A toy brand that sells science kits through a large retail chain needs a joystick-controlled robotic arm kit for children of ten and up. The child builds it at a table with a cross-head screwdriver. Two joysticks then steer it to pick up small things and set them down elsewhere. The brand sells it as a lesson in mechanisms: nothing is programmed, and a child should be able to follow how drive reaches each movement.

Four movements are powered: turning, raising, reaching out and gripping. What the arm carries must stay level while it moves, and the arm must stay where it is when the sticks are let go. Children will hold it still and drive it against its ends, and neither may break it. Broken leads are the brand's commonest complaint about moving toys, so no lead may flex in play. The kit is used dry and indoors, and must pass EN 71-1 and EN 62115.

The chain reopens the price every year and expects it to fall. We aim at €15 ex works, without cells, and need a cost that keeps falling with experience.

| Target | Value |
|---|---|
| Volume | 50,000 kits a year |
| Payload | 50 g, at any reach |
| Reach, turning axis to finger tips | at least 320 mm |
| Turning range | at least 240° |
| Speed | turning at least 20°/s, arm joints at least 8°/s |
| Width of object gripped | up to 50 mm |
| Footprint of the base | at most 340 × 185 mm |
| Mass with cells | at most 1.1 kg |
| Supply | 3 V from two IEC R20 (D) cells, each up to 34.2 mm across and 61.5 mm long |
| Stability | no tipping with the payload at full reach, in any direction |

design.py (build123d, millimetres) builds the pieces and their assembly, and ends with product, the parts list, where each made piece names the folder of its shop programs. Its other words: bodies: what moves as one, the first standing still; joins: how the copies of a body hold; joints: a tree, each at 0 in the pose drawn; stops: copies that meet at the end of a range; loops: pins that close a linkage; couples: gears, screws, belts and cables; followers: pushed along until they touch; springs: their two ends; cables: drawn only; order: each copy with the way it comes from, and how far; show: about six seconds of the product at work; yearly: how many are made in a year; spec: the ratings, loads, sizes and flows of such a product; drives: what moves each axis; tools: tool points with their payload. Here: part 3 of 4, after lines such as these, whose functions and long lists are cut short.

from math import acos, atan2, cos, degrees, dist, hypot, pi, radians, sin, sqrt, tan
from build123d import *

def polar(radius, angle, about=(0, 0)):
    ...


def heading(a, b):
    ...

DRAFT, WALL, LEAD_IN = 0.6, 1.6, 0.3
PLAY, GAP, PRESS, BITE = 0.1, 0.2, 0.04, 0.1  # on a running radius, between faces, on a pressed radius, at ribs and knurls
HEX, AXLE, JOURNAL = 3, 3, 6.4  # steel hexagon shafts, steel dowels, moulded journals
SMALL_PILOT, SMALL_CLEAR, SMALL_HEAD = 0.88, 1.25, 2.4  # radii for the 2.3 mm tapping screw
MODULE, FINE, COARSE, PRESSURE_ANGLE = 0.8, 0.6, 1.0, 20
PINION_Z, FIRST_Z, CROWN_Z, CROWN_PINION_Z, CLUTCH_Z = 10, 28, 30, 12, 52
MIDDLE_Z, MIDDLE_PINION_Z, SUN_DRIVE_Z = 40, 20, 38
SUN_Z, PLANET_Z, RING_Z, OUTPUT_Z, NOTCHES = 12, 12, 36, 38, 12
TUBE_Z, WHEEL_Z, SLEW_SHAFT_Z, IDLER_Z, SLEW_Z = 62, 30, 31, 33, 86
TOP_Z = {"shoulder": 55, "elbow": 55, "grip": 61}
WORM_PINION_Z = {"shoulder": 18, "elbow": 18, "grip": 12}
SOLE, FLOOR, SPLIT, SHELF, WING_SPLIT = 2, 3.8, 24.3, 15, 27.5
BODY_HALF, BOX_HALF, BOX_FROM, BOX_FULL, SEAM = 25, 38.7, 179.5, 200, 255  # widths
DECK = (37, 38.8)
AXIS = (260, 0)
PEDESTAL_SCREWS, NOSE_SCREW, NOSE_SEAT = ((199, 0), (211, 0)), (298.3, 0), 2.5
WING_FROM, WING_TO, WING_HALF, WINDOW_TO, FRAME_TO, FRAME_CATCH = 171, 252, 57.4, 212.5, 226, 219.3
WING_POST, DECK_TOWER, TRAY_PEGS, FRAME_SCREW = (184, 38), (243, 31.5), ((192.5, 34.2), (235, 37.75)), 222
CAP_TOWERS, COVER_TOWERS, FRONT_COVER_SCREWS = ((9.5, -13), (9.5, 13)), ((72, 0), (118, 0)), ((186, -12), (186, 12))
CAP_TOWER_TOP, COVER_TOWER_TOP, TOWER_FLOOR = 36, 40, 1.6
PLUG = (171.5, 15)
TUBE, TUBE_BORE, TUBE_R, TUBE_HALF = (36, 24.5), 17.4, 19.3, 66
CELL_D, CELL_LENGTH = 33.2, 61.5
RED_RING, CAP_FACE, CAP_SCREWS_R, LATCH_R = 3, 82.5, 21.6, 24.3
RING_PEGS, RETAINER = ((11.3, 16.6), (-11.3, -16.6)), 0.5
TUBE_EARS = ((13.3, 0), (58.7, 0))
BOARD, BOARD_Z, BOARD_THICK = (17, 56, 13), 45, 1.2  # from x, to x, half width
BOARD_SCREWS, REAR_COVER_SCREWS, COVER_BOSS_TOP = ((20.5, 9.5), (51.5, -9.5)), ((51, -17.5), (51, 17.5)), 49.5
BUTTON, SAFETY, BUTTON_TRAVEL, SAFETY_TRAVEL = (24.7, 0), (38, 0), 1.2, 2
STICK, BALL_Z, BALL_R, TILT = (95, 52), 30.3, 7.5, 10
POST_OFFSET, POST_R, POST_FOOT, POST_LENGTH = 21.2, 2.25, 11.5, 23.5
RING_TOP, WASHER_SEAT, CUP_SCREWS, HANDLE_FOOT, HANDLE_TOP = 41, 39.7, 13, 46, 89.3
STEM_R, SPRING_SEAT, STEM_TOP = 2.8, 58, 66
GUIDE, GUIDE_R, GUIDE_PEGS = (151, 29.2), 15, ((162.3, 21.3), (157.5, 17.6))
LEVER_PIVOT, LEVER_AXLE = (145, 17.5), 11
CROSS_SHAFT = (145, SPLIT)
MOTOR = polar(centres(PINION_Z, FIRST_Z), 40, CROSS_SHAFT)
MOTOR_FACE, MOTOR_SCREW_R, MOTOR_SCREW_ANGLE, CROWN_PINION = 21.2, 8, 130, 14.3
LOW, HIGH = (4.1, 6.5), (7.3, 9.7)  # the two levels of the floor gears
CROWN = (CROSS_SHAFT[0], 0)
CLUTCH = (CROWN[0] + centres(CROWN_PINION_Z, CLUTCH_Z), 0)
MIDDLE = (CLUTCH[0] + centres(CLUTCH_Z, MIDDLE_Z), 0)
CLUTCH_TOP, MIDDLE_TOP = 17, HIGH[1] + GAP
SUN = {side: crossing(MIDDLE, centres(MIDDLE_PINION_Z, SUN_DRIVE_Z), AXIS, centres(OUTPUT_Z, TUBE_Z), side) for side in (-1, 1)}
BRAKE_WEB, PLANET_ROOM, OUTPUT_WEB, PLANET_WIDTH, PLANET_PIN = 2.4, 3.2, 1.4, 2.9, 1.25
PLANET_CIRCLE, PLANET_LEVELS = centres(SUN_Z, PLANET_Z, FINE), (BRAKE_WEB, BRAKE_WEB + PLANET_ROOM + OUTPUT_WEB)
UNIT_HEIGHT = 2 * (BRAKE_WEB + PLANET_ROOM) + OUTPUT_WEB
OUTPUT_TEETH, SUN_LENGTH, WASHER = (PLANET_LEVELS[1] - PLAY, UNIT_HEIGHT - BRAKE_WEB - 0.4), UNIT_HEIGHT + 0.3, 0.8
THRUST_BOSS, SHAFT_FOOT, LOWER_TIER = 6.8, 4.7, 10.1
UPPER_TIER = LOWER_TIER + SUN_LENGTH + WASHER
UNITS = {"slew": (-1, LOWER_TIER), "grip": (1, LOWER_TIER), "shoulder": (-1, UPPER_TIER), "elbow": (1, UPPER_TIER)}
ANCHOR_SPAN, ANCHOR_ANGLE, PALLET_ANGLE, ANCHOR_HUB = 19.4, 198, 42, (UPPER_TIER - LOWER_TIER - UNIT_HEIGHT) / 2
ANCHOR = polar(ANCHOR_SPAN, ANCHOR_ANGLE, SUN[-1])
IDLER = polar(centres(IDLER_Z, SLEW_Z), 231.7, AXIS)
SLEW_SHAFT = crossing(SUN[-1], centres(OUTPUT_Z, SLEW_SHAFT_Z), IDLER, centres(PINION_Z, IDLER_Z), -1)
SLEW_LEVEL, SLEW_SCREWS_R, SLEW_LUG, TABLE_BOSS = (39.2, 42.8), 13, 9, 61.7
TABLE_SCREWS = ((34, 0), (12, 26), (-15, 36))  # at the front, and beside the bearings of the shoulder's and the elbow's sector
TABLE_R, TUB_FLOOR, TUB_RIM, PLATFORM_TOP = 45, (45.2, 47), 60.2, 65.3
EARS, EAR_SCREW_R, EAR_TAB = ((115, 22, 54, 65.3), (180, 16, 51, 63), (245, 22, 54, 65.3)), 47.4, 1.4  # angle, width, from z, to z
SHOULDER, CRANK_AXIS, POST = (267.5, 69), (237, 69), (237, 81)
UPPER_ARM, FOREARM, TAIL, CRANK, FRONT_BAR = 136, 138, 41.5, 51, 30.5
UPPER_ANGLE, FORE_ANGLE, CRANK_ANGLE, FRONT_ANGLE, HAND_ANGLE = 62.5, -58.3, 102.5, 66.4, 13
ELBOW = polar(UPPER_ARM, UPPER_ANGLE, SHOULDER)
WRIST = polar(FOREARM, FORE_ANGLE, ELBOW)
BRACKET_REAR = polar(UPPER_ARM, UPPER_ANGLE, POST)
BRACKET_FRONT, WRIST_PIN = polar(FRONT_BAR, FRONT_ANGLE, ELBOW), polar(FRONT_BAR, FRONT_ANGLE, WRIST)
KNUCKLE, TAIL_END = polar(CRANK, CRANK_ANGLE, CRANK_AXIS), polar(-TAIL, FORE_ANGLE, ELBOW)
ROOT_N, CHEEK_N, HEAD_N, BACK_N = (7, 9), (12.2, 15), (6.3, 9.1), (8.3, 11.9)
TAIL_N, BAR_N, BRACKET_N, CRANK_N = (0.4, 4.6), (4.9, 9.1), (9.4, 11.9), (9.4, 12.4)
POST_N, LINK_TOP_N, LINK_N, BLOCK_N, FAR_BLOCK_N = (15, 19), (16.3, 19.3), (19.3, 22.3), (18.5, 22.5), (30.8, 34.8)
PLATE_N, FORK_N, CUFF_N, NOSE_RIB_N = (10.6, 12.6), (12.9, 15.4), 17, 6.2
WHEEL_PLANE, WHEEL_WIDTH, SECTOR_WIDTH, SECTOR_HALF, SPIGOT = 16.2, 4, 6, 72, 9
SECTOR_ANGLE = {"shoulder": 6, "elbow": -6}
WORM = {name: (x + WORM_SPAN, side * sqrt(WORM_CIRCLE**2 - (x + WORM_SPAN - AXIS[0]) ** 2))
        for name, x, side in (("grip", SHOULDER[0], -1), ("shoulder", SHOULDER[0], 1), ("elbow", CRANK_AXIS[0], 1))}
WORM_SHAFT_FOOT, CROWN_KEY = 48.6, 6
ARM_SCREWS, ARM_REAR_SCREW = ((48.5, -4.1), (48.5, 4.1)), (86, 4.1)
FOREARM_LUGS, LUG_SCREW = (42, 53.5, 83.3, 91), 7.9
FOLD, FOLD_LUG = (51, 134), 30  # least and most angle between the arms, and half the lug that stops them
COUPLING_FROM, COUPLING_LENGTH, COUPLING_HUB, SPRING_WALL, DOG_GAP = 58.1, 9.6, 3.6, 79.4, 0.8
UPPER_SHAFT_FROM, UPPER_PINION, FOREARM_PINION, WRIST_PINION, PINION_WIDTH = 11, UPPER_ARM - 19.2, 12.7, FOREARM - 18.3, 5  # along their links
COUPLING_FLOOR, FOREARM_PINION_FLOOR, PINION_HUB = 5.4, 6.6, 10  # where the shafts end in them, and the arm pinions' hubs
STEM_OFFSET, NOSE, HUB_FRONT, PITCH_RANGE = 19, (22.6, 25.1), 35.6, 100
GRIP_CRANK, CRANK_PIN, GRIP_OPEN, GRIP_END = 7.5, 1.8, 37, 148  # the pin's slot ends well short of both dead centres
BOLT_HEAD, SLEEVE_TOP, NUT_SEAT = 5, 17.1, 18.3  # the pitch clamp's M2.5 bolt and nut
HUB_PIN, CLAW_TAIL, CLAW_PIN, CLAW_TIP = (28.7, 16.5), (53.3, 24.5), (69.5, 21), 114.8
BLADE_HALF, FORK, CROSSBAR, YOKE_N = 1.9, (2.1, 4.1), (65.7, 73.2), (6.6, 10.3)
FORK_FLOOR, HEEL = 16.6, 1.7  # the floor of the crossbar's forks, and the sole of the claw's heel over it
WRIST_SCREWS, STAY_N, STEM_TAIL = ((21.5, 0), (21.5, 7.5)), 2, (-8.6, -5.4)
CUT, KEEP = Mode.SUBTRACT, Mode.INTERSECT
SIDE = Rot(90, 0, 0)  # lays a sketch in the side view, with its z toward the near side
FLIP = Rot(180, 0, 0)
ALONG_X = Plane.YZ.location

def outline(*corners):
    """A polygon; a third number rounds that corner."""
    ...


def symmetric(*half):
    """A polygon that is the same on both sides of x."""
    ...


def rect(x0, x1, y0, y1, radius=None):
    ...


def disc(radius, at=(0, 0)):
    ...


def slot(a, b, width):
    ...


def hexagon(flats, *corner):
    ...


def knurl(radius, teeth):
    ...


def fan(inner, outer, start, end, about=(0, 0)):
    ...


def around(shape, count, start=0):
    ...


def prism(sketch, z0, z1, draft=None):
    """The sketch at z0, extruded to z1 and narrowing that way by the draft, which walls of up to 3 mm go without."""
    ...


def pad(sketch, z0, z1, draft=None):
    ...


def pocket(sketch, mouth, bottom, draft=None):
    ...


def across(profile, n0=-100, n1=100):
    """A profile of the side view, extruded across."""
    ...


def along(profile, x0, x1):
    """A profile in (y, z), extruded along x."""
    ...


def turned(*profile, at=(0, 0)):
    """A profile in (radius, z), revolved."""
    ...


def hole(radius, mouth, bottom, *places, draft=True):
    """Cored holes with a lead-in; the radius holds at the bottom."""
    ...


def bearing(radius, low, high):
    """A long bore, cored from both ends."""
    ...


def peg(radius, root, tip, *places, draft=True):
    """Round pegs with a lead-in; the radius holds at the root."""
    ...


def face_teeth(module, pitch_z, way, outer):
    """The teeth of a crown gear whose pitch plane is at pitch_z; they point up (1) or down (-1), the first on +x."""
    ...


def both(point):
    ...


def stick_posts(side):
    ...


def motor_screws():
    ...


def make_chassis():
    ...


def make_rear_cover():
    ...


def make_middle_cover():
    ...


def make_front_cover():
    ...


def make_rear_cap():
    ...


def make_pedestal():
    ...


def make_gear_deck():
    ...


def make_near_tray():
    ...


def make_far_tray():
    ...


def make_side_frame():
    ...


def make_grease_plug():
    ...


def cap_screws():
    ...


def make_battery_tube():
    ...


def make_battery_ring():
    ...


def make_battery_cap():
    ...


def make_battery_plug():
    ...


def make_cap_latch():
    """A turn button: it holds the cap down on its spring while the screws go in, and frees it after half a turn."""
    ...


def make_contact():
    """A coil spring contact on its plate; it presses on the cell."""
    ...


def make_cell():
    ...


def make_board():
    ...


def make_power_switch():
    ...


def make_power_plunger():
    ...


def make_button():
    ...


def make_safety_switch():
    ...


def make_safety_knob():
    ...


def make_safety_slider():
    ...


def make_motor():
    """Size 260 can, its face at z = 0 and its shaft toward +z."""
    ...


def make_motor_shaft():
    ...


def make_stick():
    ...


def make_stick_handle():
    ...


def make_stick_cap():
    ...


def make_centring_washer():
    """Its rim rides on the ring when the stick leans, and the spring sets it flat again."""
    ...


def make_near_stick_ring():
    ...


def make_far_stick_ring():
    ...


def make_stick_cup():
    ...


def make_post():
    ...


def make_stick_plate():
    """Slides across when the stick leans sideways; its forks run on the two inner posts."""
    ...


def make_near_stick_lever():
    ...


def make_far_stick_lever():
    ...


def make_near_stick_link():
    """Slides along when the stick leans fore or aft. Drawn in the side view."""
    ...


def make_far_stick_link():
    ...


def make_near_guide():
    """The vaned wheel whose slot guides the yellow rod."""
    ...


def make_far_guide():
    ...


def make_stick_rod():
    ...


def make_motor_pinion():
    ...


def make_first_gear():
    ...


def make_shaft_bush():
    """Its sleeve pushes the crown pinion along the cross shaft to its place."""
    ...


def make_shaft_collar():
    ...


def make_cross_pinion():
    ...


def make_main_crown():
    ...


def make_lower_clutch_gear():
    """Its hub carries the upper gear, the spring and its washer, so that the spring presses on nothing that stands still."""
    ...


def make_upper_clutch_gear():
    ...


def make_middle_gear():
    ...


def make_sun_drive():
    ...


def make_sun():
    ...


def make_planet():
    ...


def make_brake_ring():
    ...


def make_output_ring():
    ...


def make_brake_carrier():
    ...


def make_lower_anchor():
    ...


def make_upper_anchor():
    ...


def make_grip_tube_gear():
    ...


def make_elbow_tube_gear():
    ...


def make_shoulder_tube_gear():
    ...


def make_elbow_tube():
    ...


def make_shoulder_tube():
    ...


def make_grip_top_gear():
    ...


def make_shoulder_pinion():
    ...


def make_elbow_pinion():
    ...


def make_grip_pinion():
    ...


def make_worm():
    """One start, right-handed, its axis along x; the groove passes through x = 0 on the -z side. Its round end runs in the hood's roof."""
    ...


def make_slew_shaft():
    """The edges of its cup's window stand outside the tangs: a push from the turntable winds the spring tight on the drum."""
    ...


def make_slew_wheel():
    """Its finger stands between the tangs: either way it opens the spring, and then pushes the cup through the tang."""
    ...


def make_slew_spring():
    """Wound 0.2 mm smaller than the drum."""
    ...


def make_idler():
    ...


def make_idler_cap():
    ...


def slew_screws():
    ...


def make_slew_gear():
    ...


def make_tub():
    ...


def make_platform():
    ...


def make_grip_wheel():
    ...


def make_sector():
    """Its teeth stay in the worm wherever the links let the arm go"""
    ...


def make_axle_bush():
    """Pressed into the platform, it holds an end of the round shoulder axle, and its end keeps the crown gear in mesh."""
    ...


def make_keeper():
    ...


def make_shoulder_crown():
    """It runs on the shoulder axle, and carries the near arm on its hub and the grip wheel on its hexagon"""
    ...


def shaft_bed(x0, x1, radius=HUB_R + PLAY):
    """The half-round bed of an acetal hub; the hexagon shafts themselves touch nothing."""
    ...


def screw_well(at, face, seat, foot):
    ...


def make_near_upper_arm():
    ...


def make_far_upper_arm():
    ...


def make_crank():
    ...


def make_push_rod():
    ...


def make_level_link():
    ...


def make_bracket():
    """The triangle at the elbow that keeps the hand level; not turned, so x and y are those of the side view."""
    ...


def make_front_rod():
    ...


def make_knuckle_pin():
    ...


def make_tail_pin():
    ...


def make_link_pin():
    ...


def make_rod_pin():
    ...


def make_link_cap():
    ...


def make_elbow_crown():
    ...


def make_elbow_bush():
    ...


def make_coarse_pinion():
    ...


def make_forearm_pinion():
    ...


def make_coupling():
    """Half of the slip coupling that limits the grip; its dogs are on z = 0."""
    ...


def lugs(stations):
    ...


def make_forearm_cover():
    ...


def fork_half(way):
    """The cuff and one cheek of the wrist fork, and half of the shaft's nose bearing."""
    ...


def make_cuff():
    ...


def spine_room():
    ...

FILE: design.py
def make_spine():
    with BuildPart() as spine:
        pad([disc(9), rect(0, 81, -5.3, 5.3)], -BACK_N[0], -BACK_N[1])
        pad(rect(24.4, 57.6, -5.6, 5.6), 0, -BACK_N[1])
        pad([rect(x, x + 1.5, -5.25, 5.25) for x in (24, 56.5, SPRING_WALL)], -BACK_N[0], 0)
        pad([rect(24.4, 57.6, -7.3, 7.3), *(rect(s - 2.9, s + 2.9, -LUG_SCREW - 2.9, LUG_SCREW + 2.9, 1.5) for s in FOREARM_LUGS)], 0, -3, DRAFT)
        add([spine_room(), shaft_bed(20, 60)], mode=CUT)
        fork_half(-1)
        pad(rect(94, WRIST_PINION - 0.9, -1.2, 1.2), -3.2, -NOSE_RIB_N, DRAFT)  # holds the pinion up to the wrist wheel
        pocket([disc(SMALL_HEAD - 0.1, at) for at in lugs(FOREARM_LUGS[2:])], -3, -20, -DRAFT)
        pocket([disc(SMALL_CLEAR, at) for at in lugs(FOREARM_LUGS)], 0, -3)
        hole(3.17, -BACK_N[0], -BACK_N[1])
        pad(fan(4.55, 6.8, 180 - FOLD_LUG, 180 + FOLD_LUG), -BACK_N[1], -BACK_N[1] - 3)  # stops the elbow before its pinions meet
        peg(3, -FORK_N[0], -PLATE_N[0], (FOREARM, 0))
        hole(1.5, -PLATE_N[0], -FORK_N[1] - 0.5, (FOREARM, 0))
    return spine.part


def make_fork_sleeve():
    face = CUFF_N
    with BuildPart() as sleeve:
        pad(rect(95.1, 120.4, -9, 9), face, face + 1.3, 20)
        pad([rect(95.1, 120.4, *sorted((hand * 7.45, hand * 9))) for hand in (1, -1)], face, FORK_N[0])
        pad(rect(96, 119, -4 - BITE, 4 + BITE) - rect(97.3, 117.7, -2.7, 2.7), face, FORK_N[0] + GAP)
    return sleeve.part


# Wrist and gripper: x along the stem, z toward the near side

def grip_pin():
    return polar(GRIP_CRANK, GRIP_OPEN)


def make_wrist_wheel():
    pitch_n, hub = COARSE * PINION_Z / 2, GRIP_CRANK + CRANK_PIN + 0.2
    web, foot, top = pitch_n + 1.25 * COARSE, -YOKE_N[0] + 0.3, PLATE_N[0] - 2 - PLAY
    with BuildPart() as wheel:
        pad(disc(17.6), web, web + 1.7)
        pad(disc(17.6) - disc(16), web + 1.7, PLATE_N[0] - 2.2)
        pad(disc(3.65), web + 1.7, top)
        pocket(around(disc(0.8, (14.3, 0)), 6, 30), web + 1.7, web + 1.3)
        face_teeth(COARSE, pitch_n, -1, 17.5)
        pad(disc(hub), web, foot)
        pocket(disc(hub - WALL) - disc(3.7), web + 1.7, foot + 2, 0.6)
        hole(2 + PLAY / 2, top, -3.4)
        peg(CRANK_PIN, foot, -PLATE_N[1] + 0.3, grip_pin(), draft=False)
    return wheel.part


def make_level_lever():
    back, face = PLATE_N[0] - 2, PLATE_N[0]
    with BuildPart() as lever:
        pad([disc(5), slot((0, 0), (FRONT_BAR, 0), 8), outline((FRONT_BAR - 9, 0), (FRONT_BAR + 3, 0), (FRONT_BAR + 2.5, 10, 1), (FRONT_BAR - 9, 4))], back, face)
        pad(disc(3.95, (FRONT_BAR, 0)), back, back - 2)  # holds the bolt's head against turning
        pocket(Pos(FRONT_BAR, 0) * hexagon(BOLT_HEAD + PLAY), back - 2, back)
        hole(1.32, back, face, (FRONT_BAR, 0))
        hole(2 + PLAY, back, face)
    return lever.part


def make_pitch_sleeve():
    """The front rod's pivot. Its spigot sits in the wrist plate's slot, so the rod's rocking never reaches the knob"""
    seat = FORK_N[0] + 3 + GAP
    with BuildPart() as sleeve:
        peg(4, seat, PLATE_N[1], draft=False)
        pad(disc(5.6), seat, SLEEVE_TOP)
        pad(slot((0, -1.1), (0, 1.1), 4.7), PLATE_N[1], PLATE_N[0] + 0.3, 3)
        bearing(1.32, PLATE_N[0] + 0.3, SLEEVE_TOP)
    return sleeve.part


def make_pitch_knob():
    """A thumb nut: it draws the wrist plate tight between the level lever and the sleeve."""
    top = NUT_SEAT + 3.2
    with BuildPart() as knob:
        add(turned((0, SLEEVE_TOP), (5.6, SLEEVE_TOP), (5.55, top - 0.5), (5.1, top), (0, top)))
        pocket(outline(*(polar(3.2 if k % 2 else 4.4, 18 * k) for k in range(20))), top, top - 1.2)
        pocket(hexagon(BOLT_HEAD - PRESS), top - 1.2, NUT_SEAT)  # the steel nut is pressed in here
        hole(1.35, SLEEVE_TOP, NUT_SEAT)
    return knob.part


def arc_slot(radius, start, end, half):
    return [fan(radius - half, radius + half, start, end), *(disc(half, polar(radius, a)) for a in (start, end))]


def wrist_plate(way):
    back, face = (way * n for n in PLATE_N)
    pin = FRONT_ANGLE - HAND_ANGLE
    edge = outline((-33.1, 7.6), polar(39.5, 157.5), polar(38, 120), polar(39.5, 89.5), (NOSE[1], 31.4), (NOSE[1], -3.8), (16.4, -4.3), (-8.8, -0.5))
    with BuildPart() as plate:
        pad([edge, fan(25, 39.5, 89.5, 157.5), disc(7)], back, face)
        pocket([*arc_slot(FRONT_BAR, pin - 2, pin + PITCH_RANGE + 2, 2.5), fan(20.5, 23.5, 66, 88)], face, back)
        pad(rect(NOSE[0], NOSE[1] - 0.02, -3.6, 27), back, 0)
        add(along(disc(5 + PLAY, (STEM_OFFSET, 0)), 20, 30), mode=CUT)
        if way > 0:
            pad([disc(2.4, at) for at in WRIST_SCREWS], back, 0)
            hole(SMALL_PILOT - 0.02, 0, 8, *WRIST_SCREWS)
            hole(2 + PLAY, back, face)
        else:
            for at in WRIST_SCREWS:
                screw_well(at, face, -STAY_N - 1.4, -STAY_N)
            pocket(rect(NOSE[0] - 1, NOSE[1], -4, 11), 0, -STAY_N)
            hole(3 + PLAY, face, back)
            rails = (STEM_OFFSET + STEM_TAIL[0] - PLAY - WALL, STEM_OFFSET + STEM_TAIL[1] + PLAY)
            pad([rect(-16, -11.3, w, w + WALL) for w in rails], back, back + 3)  # guide the stem's tail
            pocket(arc_slot(GRIP_CRANK, GRIP_OPEN, GRIP_END, CRANK_PIN + PLAY), face, back)  # stops the crank pin, and the coupling slips
    return plate.part


def make_near_wrist_plate():
    return wrist_plate(1)


def make_far_wrist_plate():
    return wrist_plate(-1)


def make_wheel_stay():
    """The second bearing of the wrist wheel, next to its crank pin"""
    with BuildPart() as stay:
        pad([disc(GRIP_CRANK + CRANK_PIN + 2), outline((4, -3.6), (NOSE[1] - 0.02, -3.6), (NOSE[1] - 0.02, 10.8), (17, 10.8), (4, 8))], -STAY_N, 0)
        hole(GRIP_CRANK + CRANK_PIN + 0.13 + PLAY, 0, -STAY_N)
        pocket([disc(SMALL_CLEAR, at) for at in WRIST_SCREWS], 0, -STAY_N)
    return stay.part


def stem_core():
    return along(disc(SMALL_PILOT), CROSSBAR[1] - 7.5, CROSSBAR[1] + 30)


def make_stem():
    """The yellow stem, with the yoke that the wrist wheel's pin runs in; y = 0 is its axis."""
    back, face = (-n for n in YOKE_N)
    u, top, low = grip_pin()[0], GRIP_CRANK + GAP - STEM_OFFSET, GRIP_CRANK * sin(radians(GRIP_END)) - GAP - STEM_OFFSET
    with BuildPart() as stem:
        add([along(disc(2.6), 17.6, CROSSBAR[0] - GAP), along(disc(2), 60, CROSSBAR[1] + GAP)])
        pad(rect(17.5, 20.5, -2.7, 2.7), 0, back)
        pad(outline((u - 3.8, low - 3.7, 3), (u + 3.8, low - 3.7, 3), (u + 3.8, top + 1), (20.4, -2.6), (20.4, 2.6), (16.5, 2.6), (u - 3.8, top + 4.5)), back, face)
        pad(rect(-15.5, 10, *STEM_TAIL), back, face)  # a second guide, far from the hub, so that the offset pull cannot jam it
        pocket(slot((u, top), (u, low), 2 * CRANK_PIN + GAP), face, back)
        add(stem_core(), mode=CUT)
    return stem.part


def make_stem_cap():
    with BuildPart() as cap:
        add(turned((0, 0), (3.75, 0), (3.72, 3.1), (3.3, 3.6), (0, 3.6)))
        pocket(disc(SMALL_HEAD - 0.1), 3.6, 1.4)
        pocket(disc(SMALL_CLEAR), 1.4, 0)
    return cap.part


def hub_core():
    """The bore, the hollow and the two forks of the hub."""
    forward = lambda profile, start: ALONG_X * prism(profile, start, 70, -DRAFT)
    steel = [forward(disc(2.68), 20), forward(disc(6.7) - disc(4.6), NOSE[1] + 2.5), *(forward(rect(*sorted((hand * 12.9, hand * 22)), -FORK[0], FORK[0]), 24) for hand in (1, -1))]
    return along(rect(-23, 23, -10, 10), HUB_FRONT, 70).fuse(*steel)


def make_hub():
    back, front, (u, w) = NOSE[1] + 0.3, HUB_FRONT, HUB_PIN
    with BuildPart() as hub:
        gland = ((NOSE[0] + 0.25, 5), (NOSE[0] + 0.35, 3.9), (NOSE[1] - 0.35, 3.9), (NOSE[1] - 0.25, 5))  # for the O-ring
        add(ALONG_X * turned((0, NOSE[0] - 1.9), (6.3, NOSE[0] - 1.5), (6.3, NOSE[0] - GAP - 0.05), (5, NOSE[0] - 0.15), *((r, x) for x, r in gland), (5, back - 0.15), (8.5, back + 0.05), (8.5, front), (0, front)))
        arms = symmetric((back, w + 3, 1.5), (u + 3.5, w + 3, 2), (u + 3.5, 13.5), (front - 0.1, 13))
        for way in (1, -1):
            pad(arms, 0, way * FORK[1])
            pocket([rect(back + 1.5, front - 1.5, *sorted((hand * 9, hand * 11.5))) for hand in (1, -1)], way * FORK[1], way * 1.1)
            hole(1 - PRESS / 2, way * FORK[1], 0, (u, w), (u, -w), draft=False)
        add(hub_core(), mode=CUT)
    return hub.part


def pin_cores(*pins):
    """For pins across a fork: (x, z, radius) each."""
    return [(across(disc(r, (x, z)), *sorted((0, way * 25))), way) for x, z, r in pins for way in (1, -1)]


def crossbar_cores():
    return pin_cores(*((hand * CLAW_PIN[1], CLAW_PIN[0], 1 - PRESS / 2) for hand in (1, -1)))


def make_crossbar():
    """z along the stem."""
    reach = CLAW_PIN[1] + 3
    with BuildPart() as bar:
        pad([disc(5.8), rect(-reach, reach, -FORK[1] - 0.05, FORK[1] + 0.05, 1)], *CROSSBAR)
        pocket([rect(*sorted((hand * FORK_FLOOR, hand * 26)), -FORK[0], FORK[0]) for hand in (1, -1)], *CROSSBAR, -DRAFT)
        pocket([rect(*sorted((hand * 6, hand * 15)), -2.5, 2.5) for hand in (1, -1)], CROSSBAR[0], CROSSBAR[1] - 1.8)
        hole(2 + PLAY, *CROSSBAR)
        add([core for core, way in crossbar_cores()], mode=CUT)
    return bar.part


def claw_link_cores():
    return pin_cores((0, 0, 1 + PLAY), (dist(HUB_PIN, CLAW_TAIL), 0, 1 - PRESS / 2))


def make_claw_link():
    """Its pins lie along y."""
    length = dist(HUB_PIN, CLAW_TAIL)
    with BuildPart() as link:
        pad(symmetric((-3, BLADE_HALF), (12, BLADE_HALF), (15.5, FORK[1]), (length + 3, FORK[1]), (length + 3, FORK[0]), (length - 6, FORK[0], 1), (length - 6, 0)), -2.8, 2.8, 0)
        add(across(slot((0, 0), (length, 0), 5.6)), mode=KEEP)
        pocket(outline((14, -1.2), (18, -2.4), (18, 2.4), (14, 1.2)), 2.8, 1)
        pocket(outline((14, -1.2), (18, -2.4), (18, 2.4), (14, 1.2)), -2.8, -1)
        add([core for core, way in claw_link_cores()], mode=CUT)
    return link.part


PAD_LUGS = (95, 106.5)


def pad_lugs(grow=0):
    return [rect(u - 1.2 - grow, u + 1.2 + grow, 31.5, 33.6) for u in PAD_LUGS]


def make_claw():
    back = outline((57.8, 27.6), (60.3, 26.2), (62.7, 30.4, 2), (77.3, 36.7, 8), (CLAW_TIP, 34.2), (CLAW_TIP, 37.2, 1), (76.8, 39.8, 10), (60.5, 32.7, 3))
    web = outline((53, 27.4), (58.8, 28), (61.5, 31.5), (77, 38), (89, 37), (89, 34.6), (74, 31.5, 2), (70.2, 26, 2), (72.3, 21.8), (68.5, 18.3), (62, 22.5, 4), (53, 21.6))
    rail = [rect(88.5, 112, 32.3, 33.5), *(rect(u, u + 1.4, 33, 36.3) for u in (88.5, 100, 110.6))]
    # the heel lands in the crossbar's fork, so that the open claw cannot pass the dead centre of its link
    rear, sole = CROSSBAR[0] + PLAY, FORK_FLOOR + GAP
    heel = outline((rear, sole), (rear + HEEL, sole), CLAW_PIN, (rear, CLAW_PIN[1]))
    with BuildPart() as claw:
        for way in (1, -1):
            pad(back, 0, way * 5.5)
            pad([web, heel, disc(3, CLAW_TAIL), disc(3, CLAW_PIN)], 0, way * BLADE_HALF)
            pad(rail, 0, way * 3)
            pad(rect(70, 75, 30, 34.5) - rect(71.2, 73.8, 31.2, 33.3), 0, way * 4.5)
            hole(1 + PLAY, way * BLADE_HALF, 0, CLAW_TAIL, CLAW_PIN)
        pocket(pad_lugs(), 3, -3, 0)
    return claw.part


def make_claw_pad():
    with BuildPart() as grip:
        for way in (1, -1):
            pad(outline((89, 32.3), (89.5, 30.4, 1), (107.5, 29.6), (109, 28.9), (112, 28.9, 1.2), (112.4, 32.3)), 0, way * 4.5)
            pad([*pad_lugs(0.12), *(rect(u - 2, u + 2, 33.5, 34.3) for u in PAD_LUGS)], 0, way * 3)  # T-heads behind the claw's rail
    return grip.part


# Steel shafts, springs and standard parts

HEX_SHAFTS = {"cross": 54, "sun": 34, "centre": 50, "worm": 21, "upper": 110, "elbow": 28, "forearm": 43, "wrist": 50}
SHAFT_CHAMFER = 0.4
COUPLING_FACES = (COUPLING_FROM + COUPLING_LENGTH, COUPLING_FROM + COUPLING_LENGTH + DOG_GAP)
SPRINGS = {"stick": (0.7, 7.2, SPRING_SEAT - HANDLE_FOOT - 2, 16, 5), "clutch": (0.6, 8.4, CLUTCH_TOP - HIGH[1], 12.5, 3),
           "coupling": (0.6, 7.2, SPRING_WALL - COUPLING_FACES[1] - COUPLING_HUB, 12.8, 4)}  # wire, outer, fitted, free, coils


def make_hex_shaft(name):
    length, end, corner = HEX_SHAFTS[name], HEX / sqrt(3) - SHAFT_CHAMFER, HEX / sqrt(3) + 0.1
    with BuildPart() as shaft:
        pad(hexagon(HEX), 0, length, 0)
        add(turned((0, 0), (end, 0), (corner, corner - end), (corner, length - corner + end), (end, length), (0, length)), mode=KEEP)
    return shaft.part


def make_spring(name):
    wire, outer, fitted = SPRINGS[name][:3]
    with BuildPart() as spring:
        pad(disc(outer / 2) - disc(outer / 2 - wire), 0, fitted, 0)
    return spring.part


def make_screw(d, length):
    """Pan head with a cross recess: ISO 7045 M2, or a tapping screw for plastics."""
    head, rim, crown, top, point = {2: (4, 0.72, 2.4, 1.6, (0.75, 0.24)), 2.3: (4.4, 1.1, 2.9, 1.91, (0.25, 1.84)), 2.6: (4.9, 1.25, 3.3, 2.16, (0.25, 2.08))}[d]
    with BuildPart() as screw:
        add(turned((0, -length), (point[0], -length), (d / 2, point[1] - length), (d / 2, 0), (head / 2, 0), (head / 2, rim), (crown / 2, top), (0, top)))
        pocket([rect(-0.5 * d, 0.5 * d, -0.25, 0.25), rect(-0.25, 0.25, -0.5 * d, 0.5 * d)], top, top - 0.5)
    return screw.part


def make_dowel(d, length):
    with BuildPart() as dowel:
        add(turned((0, 0), (0.4 * d, 0), (d / 2, d / 10), (d / 2, length - d / 10), (0.4 * d, length), (0, length)))
    return dowel.part


def make_claw_pin():
    with BuildPart() as pin:
        peg(1, 8, 0, draft=False)
        pad(knurl(1, 10), 6.2, 8)
    return pin.part

def make_washer(bore, outer=9, thick=WASHER):
    with BuildPart() as washer:
        pad(disc(outer / 2) - disc(bore / 2), 0, thick)
    return washer.part


def make_insert():
    with BuildPart() as insert:
        pad(disc(1.5) - disc(1), 0, -4, 0)
    return insert.part


def make_clamp_bolt():
    """ISO 4017 M2.5 x 12"""
    with BuildPart() as bolt:
        pad(hexagon(BOLT_HEAD), 0, 1.7)
        add(turned((0, 0), (2.5, 0), (2.9, 0.3), (2.9, 1.4), (2.5, 1.7), (0, 1.7)), mode=KEEP)
        peg(1.25, 0, -12, draft=False)
    return bolt.part


def make_clamp_nut():
    """ISO 4032 M2.5"""
    with BuildPart() as nut:
        pad(hexagon(BOLT_HEAD), 0, 2)
        add(turned((1.25, 0), (2.5, 0), (2.9, 0.3), (2.9, 1.7), (2.5, 2), (1.25, 2)), mode=KEEP)
    return nut.part


def make_foot():
    with BuildPart() as foot:
        add(turned((0, 0), (9, 0), (7.55, -2), (0, -2)))
    return foot.part


def make_o_ring():
    with BuildPart() as ring:
        Torus(7.8 / 2 + 0.75, 0.75)
    return ring.part


# How the gears stand to each other

def mesh(phase, teeth, at, other, other_teeth):
    """The angle of a gear that meshes with one at this angle."""
    line = heading(at, other)
    return line + 180 + (180 - (phase - line) * teeth) / other_teeth


WRIST_SHAFT_PHASE = 108 + 3 * (HAND_ANGLE - FORE_ANGLE - 180)
ELBOW_CROWN_PHASE = FORE_ANGLE + (WRIST_SHAFT_PHASE - 288) / 3
UPPER_SHAFT_PHASE = 288 - 3 * (ELBOW_CROWN_PHASE - UPPER_ANGLE - 180)
AXLE_PHASE = UPPER_ANGLE + (108 - UPPER_SHAFT_PHASE) / 3
WORM_PHASE = {name: 180 - (AXLE_PHASE if name == "grip" else 0) * WHEEL_Z for name in WORM}
TUBE_PHASE = {name: mesh(WORM_PHASE[name], WORM_PINION_Z[name], WORM[name], AXIS, TOP_Z[name]) for name in WORM}
IDLER_PHASE = mesh(0, SLEW_Z, AXIS, IDLER, IDLER_Z)
SLEW_SHAFT_PHASE = mesh(IDLER_PHASE, IDLER_Z, IDLER, SLEW_SHAFT, PINION_Z)
CROSS_PHASE = mesh(0, PINION_Z, MOTOR, CROSS_SHAFT, FIRST_Z)
CROWN_PHASE = 90 + (288 - CROSS_PHASE) / 3
CLUTCH_PHASE = mesh(CROWN_PHASE, CROWN_PINION_Z, CROWN, CLUTCH, CLUTCH_Z)
MIDDLE_PHASE = mesh(CLUTCH_PHASE, CLUTCH_Z, CLUTCH, MIDDLE, MIDDLE_Z)
SUN_PHASE = {side: mesh(MIDDLE_PHASE, MIDDLE_PINION_Z, MIDDLE, SUN[side], SUN_DRIVE_Z) for side in SUN}


def spun(at, z=0, angle=0):
    return Pos(*at, z) * Rot(0, 0, angle)


def in_side(at, n=0, angle=0):
    return SIDE * Pos(*at, n) * Rot(0, 0, angle)


def tier(name, at):
    """The far selectors and their anchors lie upside down."""
    side, z = UNITS[name]
    return Pos(*at, z) if side < 0 else Pos(*at, z + UNIT_HEIGHT) * FLIP


def selector(name):
    """The places of a selector's pieces, with a notch of each brake before its pallet."""
    side = UNITS[name][0]
    driven = (SLEW_SHAFT_PHASE, SLEW_SHAFT_Z, SLEW_SHAFT) if name == "slew" else (TUBE_PHASE[name], TUBE_Z, AXIS)
    sun, notch = -side * SUN_PHASE[side], 360 / NOTCHES
    planet = lambda line: 2 * line + 195 - sun
    off = lambda angle, hand: abs((angle - ANCHOR_ANGLE - hand * PALLET_ANGLE + notch / 2) % notch - notch / 2)
    choices = []
    for tooth in range(OUTPUT_Z):
        output = -side * mesh(*driven, SUN[side], OUTPUT_Z) + 360 * tooth / OUTPUT_Z
        ring = min((output + (planet(output) - output) / 3 + 10 * k for k in range(3)), key=lambda angle: off(angle, -1))
        carrier = min(((3 * output - 195 + sun + 30 * k) / 4 for k in range(4)), key=lambda angle: off(angle, 1))
        choices.append((max(off(ring, -1), off(carrier, 1)), output, ring, carrier))
    output, ring, carrier = min(choices)[1:]
    frame = tier(name, SUN[side])
    levels = [level + (side > 0) * (PLANET_ROOM - PLANET_WIDTH) for level in PLANET_LEVELS]
    planets = [frame * spun(polar(PLANET_CIRCLE, holder + 120 * k), level, planet(holder + 120 * k)) for holder, level in zip((output, carrier), levels) for k in range(3)]
    rings = {piece: frame * Rot(0, 0, angle) for piece, angle in (("output", output), ("ring", ring), ("carrier", carrier))}
    return {"planets": planets, "sun": spun(SUN[side], UNITS[name][1], SUN_PHASE[side]), **rings}


SELECTORS = {name: selector(name) for name in UNITS}
STICKS, TABLE = both(STICK), Pos(*AXIS)
UPPER, FORE, HAND = in_side(SHOULDER, 0, UPPER_ANGLE), in_side(ELBOW, 0, FORE_ANGLE), in_side(WRIST, 0, HAND_ANGLE)
GRIPPER = HAND * Pos(0, STEM_OFFSET)
JAWS = (GRIPPER, GRIPPER * FLIP)
TUBE_ENDS = [Pos(TUBE[0], 0, TUBE[1]) * turn * SIDE * Pos(0, 0, TUBE_HALF + RED_RING) for turn in (Rot(0, 0, 0), FLIP)]
WINGS = [Pos(0, 0, WING_SPLIT) * turn * SIDE for turn in (Rot(0, 0, 0), FLIP)]
POSTS = [*((at, POST_FOOT) for side in (-1, 1) for at in stick_posts(side)), *((at, DECK[0] - POST_LENGTH) for at in both(WING_POST))]
BOARD_TOP = BOARD_Z + BOARD_THICK


def on_shaft(link, s, phase):
    return link * Pos(s, 0) * ALONG_X * Rot(0, 0, phase)


if __name__ == "__main__":
    small, short, long, large = make_screw(2.3, 8), make_screw(2.3, 6), make_screw(2.3, 12), make_screw(2.6, 8)
    each = lambda piece, places: [place * piece for place in places]
    selected = lambda piece: [places[piece] for places in SELECTORS.values()]
    assembly = Compound(children=[
        make_chassis(),  # Chassis-1
        make_rear_cap(),  # Rear cap-1
        make_rear_cover(),  # Rear cover-1
        make_middle_cover(),  # Middle cover-1
        make_front_cover(),  # Front cover-1
        make_pedestal(),  # Pedestal-1
        make_gear_deck(),  # Gear deck-1
        make_near_tray(),  # Near tray-1
        make_far_tray(),  # Far tray-1
        *each(make_side_frame(), WINGS),  # Side frame
        *each(short, [wing * Pos(FRAME_SCREW, 0, WING_HALF - 1.6) * FLIP for wing in WINGS]),  # Frame screw
        in_side(PLUG, BODY_HALF) * make_grease_plug(),  # Grease plug-1
        *each(make_foot(), [Pos(*at, SOLE) for at in (*STICKS, *both((TUBE[0], STICK[1])))]),  # Foot
        *each(large, [Pos(*at, top - TOWER_FLOOR) * FLIP for places, top in ((CAP_TOWERS, CAP_TOWER_TOP), (COVER_TOWERS, COVER_TOWER_TOP), (both(DECK_TOWER), DECK[0] - 7)) for at in places]),  # Tower screw
        *each(small, [Pos(*at, z) for places, z in ((REAR_COVER_SCREWS, COVER_BOSS_TOP + 1.5), (FRONT_COVER_SCREWS, 45.5)) for at in places]),  # Cover screw
        *each(large, [Pos(*at, DECK[1] + 1.8) for at in PEDESTAL_SCREWS]),  # Pedestal screw
        Pos(*NOSE_SCREW, NOSE_SEAT) * FLIP * small,  # Nose screw-1

        make_battery_tube(),  # Battery tube-1
        *each(large, [Pos(*at, TUBE[1] + 2) for at in TUBE_EARS]),  # Tube screw
        *each(make_battery_ring(), [end * Pos(0, 0, -RED_RING) for end in TUBE_ENDS]),  # Battery ring
        *each(make_battery_cap(), TUBE_ENDS),  # Battery cap
        *each(make_battery_plug(), [end * Rot(0, 0, -50) for end in TUBE_ENDS]),  # Battery plug
        *each(make_contact(), TUBE_ENDS),  # Contact
        *each(small, [end * Pos(0, 0, -0.4) * FLIP for end in TUBE_ENDS]),  # Contact screw
        *each(make_insert(), [end * Pos(*at, -RED_RING) for end in TUBE_ENDS for at in cap_screws()]),  # Cap insert
        *each(make_washer(1.96, 4, RETAINER), [end * Pos(*at, -RETAINER - 0.3) for end in TUBE_ENDS for at in cap_screws()]),  # Retaining washer
        *each(make_screw(2, 8), [end * Pos(*at, 2) for end in TUBE_ENDS for at in cap_screws()]),  # Cap screw
        *each(make_cap_latch(), [end * Pos(LATCH_R, 0) for end in TUBE_ENDS]),  # Cap latch
        *each(small, [end * Pos(LATCH_R, 0, 2) for end in TUBE_ENDS]),  # Latch screw
        *each(make_cell(), [in_side(TUBE, n) * FLIP for n in (CELL_LENGTH, 0)]),  # Cell
        Pos(0, 0, BOARD_Z) * make_board(),  # Board-1
        *each(short, [Pos(*at, BOARD_TOP) for at in BOARD_SCREWS]),  # Board screw
        Pos(*BUTTON, BOARD_TOP) * make_power_switch(),  # Power switch-1
        Pos(*BUTTON, BOARD_TOP) * make_power_plunger(),  # Power plunger-1
        Pos(*BUTTON, BOARD_TOP + 4.8) * make_button(),  # Button-1
        Pos(SAFETY[0] + SAFETY_TRAVEL / 2, SAFETY[1], BOARD_TOP) * make_safety_switch(),  # Safety switch-1
        Pos(*SAFETY, BOARD_TOP) * make_safety_knob(),  # Safety knob-1
        Pos(*SAFETY, BOARD_TOP + 4.4) * make_safety_slider(),  # Safety slider-1

        *each(make_post(), [Pos(*at, z) for at, z in POSTS]),  # Post
        *each(long, [Pos(*at, z - 7.4) * FLIP for at, z in POSTS]),  # Post screw
        *each(long, [Pos(*at, RING_TOP + 1.5) for at, z in POSTS[:8]]),  # Ring screw
        *each(small, [Pos(*at, DECK[1]) for at, z in POSTS[8:]]),  # Deck screw
        Pos(*STICKS[0]) * make_near_stick_ring(),  # Near stick ring-1
        Pos(*STICKS[1]) * make_far_stick_ring(),  # Far stick ring-1
        *each(make_stick_cup(), [Pos(*at) for at in STICKS]),  # Stick cup
        *each(small, [Pos(x + dx, y, BALL_Z + 0.7) * FLIP for x, y in STICKS for dx in (-CUP_SCREWS, CUP_SCREWS)]),  # Cup screw
        *each(make_stick(), [Pos(*at) for at in STICKS]),  # Stick
        *each(make_centring_washer(), [Pos(*at) for at in STICKS]),  # Centring washer
        *each(make_spring("stick"), [Pos(*at, HANDLE_FOOT + 2) for at in STICKS]),  # Stick spring
        *each(make_stick_handle(), [Pos(*at) for at in STICKS]),  # Stick handle
        *each(small, [Pos(*at, STEM_TOP + 2) for at in STICKS]),  # Handle screw
        *each(make_stick_cap(), [Pos(*at, HANDLE_TOP) for at in STICKS]),  # Stick cap
        *each(make_stick_plate(), [spun(at, 0, angle) for at, angle in zip(STICKS, (0, 180))]),  # Stick plate
        Pos(*both(LEVER_PIVOT)[0]) * make_near_stick_lever(),  # Near stick lever-1
        Pos(*LEVER_PIVOT) * make_far_stick_lever(),  # Far stick lever-1
        SIDE * make_near_stick_link(),  # Near stick link-1
        SIDE * make_far_stick_link(),  # Far stick link-1
        in_side(GUIDE) * make_near_guide(),  # Near guide-1
        in_side(GUIDE) * make_far_guide(),  # Far guide-1
        *each(make_stick_rod(), [in_side((GUIDE[0] - 0.5, GUIDE[1])) * turn for turn in (Rot(0, 0, 0), FLIP)]),  # Stick rod

        in_side(MOTOR, MOTOR_FACE) * make_motor(),  # Motor-1
        in_side(MOTOR, MOTOR_FACE) * make_motor_shaft(),  # Motor shaft-1
        *each(make_screw(2, 5), [in_side(at, BODY_HALF - 1.2 - (at[1] - FLOOR) * 0.0096) for at in motor_screws()]),  # Motor screw
        in_side(MOTOR, 25.5) * make_motor_pinion(),  # Motor pinion-1
        in_side(CROSS_SHAFT, -25.7, CROSS_PHASE) * make_hex_shaft("cross"),  # Cross shaft-1
        in_side(CROSS_SHAFT, 25.8, CROSS_PHASE) * make_first_gear(),  # First gear-1
        in_side(CROSS_SHAFT, -BODY_HALF - PLAY, CROSS_PHASE) * FLIP * make_shaft_bush(),  # Shaft bush-1
        *each(make_cross_pinion(), [in_side(CROSS_SHAFT, -CROWN_PINION, CROSS_PHASE), on_shaft(UPPER, UPPER_SHAFT_FROM, UPPER_SHAFT_PHASE)]),  # Crown pinion
        spun(CROWN, 0, CROWN_PHASE) * make_main_crown(),  # Main crown-1
        Pos(*CROWN, 3) * make_dowel(AXLE, 18),  # Crown axle-1
        *each(make_dowel(AXLE, 10), [Pos(*at, LEVER_AXLE) for at in both(LEVER_PIVOT)]),  # Lever axle
        spun(CLUTCH, LOW[0], CLUTCH_PHASE) * make_lower_clutch_gear(),  # Lower clutch gear-1
        spun(CLUTCH, HIGH[1], CLUTCH_PHASE) * FLIP * make_upper_clutch_gear(),  # Upper clutch gear-1
        Pos(*CLUTCH, HIGH[1]) * make_spring("clutch"),  # Clutch spring-1
        *each(make_washer(3.2), [Pos(*CLUTCH, CLUTCH_TOP), Pos(*MIDDLE, MIDDLE_TOP)]),  # Gear washer
        *each(short, [Pos(*CLUTCH, CLUTCH_TOP + WASHER), Pos(*MIDDLE, MIDDLE_TOP + WASHER)]),  # Gear screw
        spun(MIDDLE, 0, MIDDLE_PHASE) * make_middle_gear(),  # Middle gear-1
        *each(make_sun_drive(), [spun(SUN[side], 0, SUN_PHASE[side]) for side in SUN]),  # Sun drive
        *each(make_hex_shaft("sun"), [spun(SUN[side], SHAFT_FOOT, SUN_PHASE[side]) for side in SUN]),  # Sun shaft
        *each(make_washer(4.3), [Pos(*at, LOWER_TIER + SUN_LENGTH) for at in SUN.values()]),  # Tier washer
        *each(make_shaft_collar(), [spun(SUN[side], UPPER_TIER + SUN_LENGTH, SUN_PHASE[side]) for side in SUN]),  # Shaft collar
        *each(make_sun(), selected("sun")),  # Sun
        *each(make_planet(), sum(selected("planets"), [])),  # Planet
        *each(make_brake_ring(), selected("ring")),  # Brake ring
        *each(make_output_ring(), selected("output")),  # Output ring
        *each(make_brake_carrier(), selected("carrier")),  # Brake carrier
        *each(make_lower_anchor(), [tier(name, at) for name, at in zip(("slew", "grip"), both(ANCHOR)[::-1])]),  # Lower anchor
        *each(make_upper_anchor(), [tier(name, at) for name, at in zip(("shoulder", "elbow"), both(ANCHOR)[::-1])]),  # Upper anchor
        *each(make_dowel(AXLE, 35), [Pos(*at, 3) for at in both(ANCHOR)[::-1]]),  # Anchor axle

        spun(AXIS, 0, TUBE_PHASE["grip"]) * make_grip_tube_gear(),  # Grip tube gear-1
        spun(AXIS, 0, TUBE_PHASE["elbow"]) * make_elbow_tube_gear(),  # Elbow tube gear-1
        spun(AXIS, 0, TUBE_PHASE["shoulder"]) * make_shoulder_tube_gear(),  # Shoulder tube gear-1
        spun(AXIS, SHAFT_FOOT, TUBE_PHASE["grip"]) * make_hex_shaft("centre"),  # Centre shaft-1
        spun(AXIS, 0, TUBE_PHASE["grip"]) * make_grip_top_gear(),  # Grip top gear-1
        spun(AXIS, 0, TUBE_PHASE["elbow"]) * make_elbow_tube(),  # Elbow tube-1
        spun(AXIS, 0, TUBE_PHASE["shoulder"]) * make_shoulder_tube(),  # Shoulder tube-1
        spun(WORM["grip"], 0, WORM_PHASE["grip"]) * make_grip_pinion(),  # Grip pinion-1
        spun(WORM["elbow"], 0, WORM_PHASE["elbow"]) * make_elbow_pinion(),  # Elbow pinion-1
        spun(WORM["shoulder"], 0, WORM_PHASE["shoulder"]) * make_shoulder_pinion(),  # Shoulder pinion-1
        *each(make_hex_shaft("worm"), [spun(at, WORM_SHAFT_FOOT, WORM_PHASE[name]) for name, at in WORM.items()]),  # Worm shaft
        *each(make_worm(), [spun(WORM[name], SHOULDER[1], WORM_PHASE[name]) * Rot(0, -90, 0) for name in ("shoulder", "elbow", "grip")]),  # Worm
        spun(SLEW_SHAFT, 0, SLEW_SHAFT_PHASE) * make_slew_shaft(),  # Slew shaft-1
        spun(SLEW_SHAFT, 0, SLEW_SHAFT_PHASE) * make_slew_wheel(),  # Slew wheel-1
        spun(SLEW_SHAFT, 0, SLEW_SHAFT_PHASE) * make_slew_spring(),  # Slew spring-1
        spun(IDLER, 0, IDLER_PHASE) * make_idler(),  # Idler-1
        Pos(*IDLER) * make_idler_cap(),  # Idler cap-1
        Pos(*IDLER, SLEW_LEVEL[1] + GAP + 3.3) * small,  # Idler screw-1
        TABLE * make_slew_gear(),  # Slew gear-1
        TABLE * make_tub(),  # Tub-1
        *each(small, [TABLE * Pos(*at, SLEW_LEVEL[1] + 1.8) for at in slew_screws()]),  # Slew screw
        TABLE * make_platform(),  # Platform-1
        *each(short, [TABLE * Pos(*polar(EAR_SCREW_R, ear[0]), TUB_RIM + EAR_TAB) for ear in EARS]),  # Ear screw
        *each(small, [TABLE * Pos(*at, TABLE_BOSS + 1.5) for at in TABLE_SCREWS]),  # Table screw

        in_side(SHOULDER, -BLOCK_N[1]) * make_dowel(AXLE, 2 * BLOCK_N[1]),  # Shoulder axle-1
        *each(make_axle_bush(), [in_side(SHOULDER) * turn * Pos(0, 0, BLOCK_N[1]) for turn in (Rot(0, 0, 0), FLIP)]),  # Axle bush
        in_side(SHOULDER, WHEEL_PLANE - WHEEL_WIDTH / 2, AXLE_PHASE) * make_grip_wheel(),  # Grip wheel-1
        in_side(SHOULDER, 0, AXLE_PHASE) * make_shoulder_crown(),  # Shoulder crown-1
        in_side(SHOULDER, -WHEEL_PLANE - WHEEL_WIDTH / 2, SECTOR_ANGLE["shoulder"]) * make_sector(),  # Shoulder sector-1
        in_side(CRANK_AXIS, -WORM["elbow"][1] - WHEEL_WIDTH / 2, SECTOR_ANGLE["elbow"]) * make_sector(),  # Elbow sector-1
        in_side(CRANK_AXIS, 0, CRANK_ANGLE) * make_crank(),  # Crank-1
        *each(make_keeper(), [in_side(CRANK_AXIS, POST_N[1]), in_side(CRANK_AXIS, -FAR_BLOCK_N[1]) * FLIP]),  # Keeper
        UPPER * make_near_upper_arm(),  # Near upper arm-1
        UPPER * FLIP * make_far_upper_arm(),  # Far upper arm-1
        *each(small, [*(UPPER * Pos(*at, 4.1) for at in ARM_SCREWS), UPPER * Pos(*ARM_REAR_SCREW, -4.1) * FLIP]),  # Arm screw
        on_shaft(UPPER, UPPER_SHAFT_FROM, UPPER_SHAFT_PHASE) * make_hex_shaft("upper"),  # Upper shaft-1
        *each(make_coarse_pinion(), [on_shaft(UPPER, UPPER_PINION, UPPER_SHAFT_PHASE), on_shaft(FORE, WRIST_PINION, WRIST_SHAFT_PHASE)]),  # Arm pinion
        in_side(KNUCKLE, 0, heading(KNUCKLE, TAIL_END)) * make_push_rod(),  # Push rod-1
        in_side(POST, 0, UPPER_ANGLE) * make_level_link(),  # Level link-1
        in_side(ELBOW) * make_bracket(),  # Bracket-1
        in_side(BRACKET_FRONT, 0, FORE_ANGLE) * make_front_rod(),  # Front rod-1
        in_side(KNUCKLE, CRANK_N[1] + GAP, 90) * make_knuckle_pin(),  # Knuckle pin-1
        in_side(TAIL_END, BAR_N[1] - 1.4) * make_tail_pin(),  # Tail pin-1
        in_side(BRACKET_REAR, LINK_TOP_N[1] + GAP, 110) * make_link_pin(),  # Link pin-1
        in_side(BRACKET_FRONT, BRACKET_N[1] + GAP) * make_rod_pin(),  # Rod pin-1
        in_side(POST, LINK_N[1] + GAP) * make_link_cap(),  # Link cap-1
        *each(large, [in_side(at, n) * FLIP for at, n in ((KNUCKLE, BAR_N[0]), (BRACKET_REAR, LINK_TOP_N[0] - 4.5), (BRACKET_FRONT, BAR_N[0]), (POST, POST_N[0] + 0.12))]),  # Pivot screw
        in_side(TAIL_END, TAIL_N[0]) * FLIP * make_screw(2.6, 6),  # Tail screw-1

        in_side(ELBOW, 0, ELBOW_CROWN_PHASE) * make_elbow_crown(),  # Elbow crown-1
        in_side(ELBOW, -14, ELBOW_CROWN_PHASE) * make_hex_shaft("elbow"),  # Elbow axle-1
        in_side(ELBOW, 0, ELBOW_CROWN_PHASE) * make_elbow_bush(),  # Elbow bush-1
        FORE * make_forearm_cover(),  # Forearm cover-1
        FORE * make_spine(),  # Spine-1
        FORE * make_cuff(),  # Cuff-1
        *each(make_fork_sleeve(), [FORE, FORE * FLIP]),  # Fork sleeve
        *each(small, [FORE * Pos(*at, -3) * FLIP for at in lugs(FOREARM_LUGS)]),  # Forearm screw
        on_shaft(FORE, FOREARM_PINION + FOREARM_PINION_FLOOR, WRIST_SHAFT_PHASE) * make_hex_shaft("forearm"),  # Forearm shaft-1
        on_shaft(FORE, FOREARM_PINION, WRIST_SHAFT_PHASE) * make_forearm_pinion(),  # Forearm pinion-1
        *each(make_coupling(), [on_shaft(FORE, s, WRIST_SHAFT_PHASE) * turn for s, turn in zip(COUPLING_FACES, (Rot(0, 0, 0), FLIP))]),  # Coupling
        on_shaft(FORE, COUPLING_FACES[1] + COUPLING_HUB, 0) * make_spring("coupling"),  # Coupling spring-1
        on_shaft(FORE, COUPLING_FACES[1] + COUPLING_FLOOR, WRIST_SHAFT_PHASE) * make_hex_shaft("wrist"),  # Wrist shaft-1

        HAND * make_wrist_wheel(),  # Wrist wheel-1
        in_side(WRIST, -3) * make_dowel(4, 20),  # Wrist axle-1
        in_side(WRIST, 0, FRONT_ANGLE) * make_level_lever(),  # Level lever-1
        in_side(WRIST_PIN, PLATE_N[0] - 2, FRONT_ANGLE) * FLIP * make_clamp_bolt(),  # Knob screw-1
        in_side(WRIST_PIN, 0, FRONT_ANGLE) * make_pitch_sleeve(),  # Pitch sleeve-1
        in_side(WRIST_PIN) * make_pitch_knob(),  # Pitch knob-1
        in_side(WRIST_PIN, NUT_SEAT) * make_clamp_nut(),  # Knob nut-1
        HAND * make_near_wrist_plate(),  # Near wrist plate-1
        HAND * make_far_wrist_plate(),  # Far wrist plate-1
        HAND * make_wheel_stay(),  # Wheel stay-1
        *each(small, [HAND * Pos(*at, -STAY_N - 1.4) * FLIP for at in WRIST_SCREWS]),  # Wrist screw
        GRIPPER * make_stem(),  # Stem-1
        on_shaft(GRIPPER, CROSSBAR[1] + GAP, 0) * make_stem_cap(),  # Stem cap-1
        on_shaft(GRIPPER, CROSSBAR[1] + GAP + 1.4, 0) * small,  # Stem screw-1
        GRIPPER * make_hub(),  # Hub-1
        on_shaft(GRIPPER, sum(NOSE) / 2, 0) * make_o_ring(),  # Hub ring-1
        GRIPPER * ALONG_X * make_crossbar(),  # Crossbar-1
        *each(make_claw(), JAWS),  # Claw
        *each(make_claw_pad(), JAWS),  # Claw pad
        *each(make_claw_link(), [jaw * spun(HUB_PIN, 0, heading(HUB_PIN, CLAW_TAIL)) * SIDE for jaw in JAWS]),  # Claw link
        *each(make_claw_pin(), [GRIPPER * Pos(u, hand * w, -4) for u, w in (HUB_PIN, CLAW_TAIL, CLAW_PIN) for hand in (1, -1)]),  # Claw pin
    ])


# The product

def numbered(name, *numbers):
    return [f"{name}-{k}" for k in numbers]


def first(name, count):
    return numbered(name, *range(1, count + 1))


def ones(*names):
    return [name + "-1" for name in names]


def side_point(at, n=0):
    return [at[0], -n, at[1]]


def hand_point(u, w, frame=GRIPPER):
    return list((frame * Pos(u, w)).position)


WHITE, LIGHT, DARK, BLACK, RED, YELLOW = (f"{colour} plastic" for colour in ("#ececee", "#cfd0d4", "#3c3c3e", "#222224", "#d8262c", "#f4b81c"))
ABS, POM, FILLED = "ABS", "acetal (POM)", "PA6-GF30"
MOULDINGS = {
    (ABS, DARK): "Chassis, Rear cap, Near tray, Far tray, Pedestal, Battery tube, Battery cap, Stick cup, Platform, Far upper arm, Spine, Level lever, Link pin",
    (ABS, BLACK): "Fork sleeve, Hub, Crossbar",
    (ABS, WHITE): "Rear cover, Middle cover, Front cover, Gear deck, Near stick ring, Far stick ring, Stick handle, Tub, Idler cap, Cap latch, Claw",
    (ABS, LIGHT): "Side frame, Near guide, Far guide, Near upper arm, Crank, Push rod, Level link, Bracket, Front rod, Knuckle pin, Tail pin, Rod pin, "
                  "Link cap, Forearm cover, Cuff, Near wrist plate, Far wrist plate, Wheel stay, Pitch knob, Pitch sleeve",
    (ABS, RED): "Battery ring, Button, Safety slider, Stick cap, Post, Keeper",
    (ABS, YELLOW): "Battery plug, Grease plug, Stick plate, Stick rod, Stem cap, Claw link",
    (POM, WHITE): "Near stick link, Far stick link, Motor pinion, Crown pinion, Main crown, Lower clutch gear, Upper clutch gear, Middle gear, Sun drive, Shaft collar, Sun, Output ring, "
                  "Grip tube gear, Elbow tube gear, Shoulder tube gear, Elbow tube, Shoulder tube, Grip top gear, Grip pinion, Elbow pinion, Shoulder pinion, Shoulder crown",
    (POM, LIGHT): "Slew gear",
    (POM, BLACK): "Brake ring, Brake carrier, Worm, Arm pinion",
    (POM, RED): "Centring washer, Shaft bush, Axle bush, Elbow bush, Lower anchor, Upper anchor, Forearm pinion, Coupling, Wrist wheel",
    (POM, YELLOW): "First gear, Idler, Elbow crown, Stem",
    ("PA6", BLACK): "Planet", ("PA6", WHITE): "Grip wheel, Slew wheel",
    (FILLED, BLACK): "Shoulder sector, Elbow sector", (FILLED, LIGHT): "Slew shaft, Near stick lever, Far stick lever", (FILLED, RED): "Stick",
    ("TPE", DARK): "Claw pad",
}
FOLDERS = {"Shoulder sector": "sector", "Elbow sector": "sector", "Crown pinion": "cross_pinion", "Arm pinion": "coarse_pinion"}
folder = lambda name: FOLDERS.get(name, name.lower().replace(" ", "_"))
BOUGHT = {
    "TAPPING 2.3x6": "Frame screw, Board screw, Gear screw, Ear screw",
    "TAPPING 2.3x8": "Cover screw, Nose screw, Contact screw, Latch screw, Deck screw, Cup screw, Handle screw, Idler screw, Slew screw, Table screw, Arm screw, Forearm screw, Wrist screw, Stem screw",
    "TAPPING 2.3x12": "Post screw, Ring screw", "ISO7045 M2x8": "Cap screw", "INSERT M2x4": "Cap insert", "ISO4017 M2.5x12": "Knob screw", "ISO4032 M2.5": "Knob nut", "ISO7089 M4": "Tier washer",
    "TAPPING 2.6x6": "Tail screw", "TAPPING 2.6x8": "Tower screw, Pedestal screw, Tube screw, Pivot screw", "ISO7045 M2x5": "Motor screw",
    "ISO2338 3x18": "Crown axle", "ISO2338 3x10": "Lever axle", "ISO2338 3x35": "Anchor axle", "ISO2338 3x45": "Shoulder axle", "ISO2338 4x20": "Wrist axle", "FOOT 18x2": "Foot", "ORING 7.8x1.5": "Hub ring",
}
MOTOR_NAME, POWER_NAME, SAFETY_NAME = "DC motor, size 260 can with two M2 holes and knurled shaft, 3 V 2 W", "latching push switch 5.8 x 5.8, 30 V 0.1 A", "slide switch 8.6 x 4, 50 V 0.3 A"
pieces = {
    **{name: {"folder": folder(name), "material": material, "finish": finish} for (material, finish), names in MOULDINGS.items() for name in names.split(", ")},
    **{name: {"folder": folder(name), "material": "free-cutting steel 11SMnPb30", "finish": "zinc steel"}
       for name in ("Cross shaft", "Sun shaft", "Centre shaft", "Worm shaft", "Upper shaft", "Elbow axle", "Forearm shaft", "Wrist shaft")},
    **{name: {"folder": folder(name), "material": "spring steel", "finish": "zinc steel"} for name in ("Stick spring", "Clutch spring", "Coupling spring", "Slew spring")},
    "Board": {"folder": "board", "material": "FR4", "finish": "green plastic"},
    **{name: {"bought": size} for size, names in BOUGHT.items() for name in names.split(", ")},
    "Gear washer": {"bought": "large washer 3.2 x 9 x 0.8 (ISO 7093)", "material": "mild steel S235", "finish": "zinc steel"},
    "Cell": {"bought": "alkaline D cell battery (IEC LR20) 1.5 V, steel can", "material": "mild steel S235", "finish": "#30303a paint", "grams": 140},
    "Contact": {"bought": "coil spring battery contact for D cells, 13 free, with solder tag", "material": "spring steel", "finish": "chrome", "grams": 2, "flexible": True},
    "Retaining washer": {"bought": "nylon retaining washer for M2 screws, 4 x 0.5, grips the thread", "material": "PA6", "finish": WHITE},
    "Claw pin": {"bought": "steel pin 2 x 8, one end knurled", "material": "mild steel S235", "finish": "zinc steel"},
    "Motor": {"bought": MOTOR_NAME, "finish": "zinc steel", "grams": 28,
              "threads": [{"male": False, "d": 2, "pitch": 0.4, "from": [*polar(r, MOTOR_SCREW_ANGLE), 0], "to": [*polar(r, MOTOR_SCREW_ANGLE), -3.5]} for r in (MOTOR_SCREW_R, -MOTOR_SCREW_R)]},
    "Motor shaft": {"bought": MOTOR_NAME, "finish": "chrome"},
    "Power switch": {"bought": POWER_NAME, "finish": BLACK, "grams": 0.4}, "Power plunger": {"bought": POWER_NAME, "finish": WHITE},
    "Safety switch": {"bought": SAFETY_NAME, "finish": "zinc steel", "grams": 0.4}, "Safety knob": {"bought": SAFETY_NAME, "finish": BLACK},
}

X, Y, UP, NEAR = [1, 0, 0], [0, 1, 0], [0, 0, 1], [0, -1, 0]
DOWN, FAR = [0, 0, -1], Y
SIDES = ((1, "near", -1), (2, "far", 1))
aim = lambda angle: side_point(polar(1, angle))
STEM_WAY = aim(HAND_ANGLE)
bodies = {"base": ["Chassis-1"]}
joints, loops, couples, joins = [], [], [], []


REST = dict.fromkeys(("near sun shaft", *UNITS, "hand pitch", "hand roll"), 0)


def others(name, **moved):
    """Where the other axes stand while this one runs."""
    return {axis: moved.get(axis, at) for axis, at in REST.items() if axis != name}


def joint(name, on, copies, at, axis, kind="hinge", **words):
    bodies[name] = copies
    joints.append({"name": name, "type": kind, "on": on, "moves": name, "at": list(at), "axis": axis, **words})


def geared(follows, drive, ratio, *between):
    couples.append({"follows": follows, "drive": drive, "ratio": ratio, "between": list(between)})


def keyed(a, b, at, axis):
    loops.append({"between": [a, b], "at": at, "axis": axis})


def pressed(*pairs):
    joins.extend([a, b, "press"] for a, b in pairs)


# The motor runs all the time and turns the four suns.
joint("motor", "base", ones("Motor shaft", "Motor pinion"), side_point(MOTOR, 20), NEAR)
joint("cross shaft", "base", ones("Cross shaft", "First gear", "Shaft bush", "Crown pinion"), side_point(CROSS_SHAFT), NEAR)
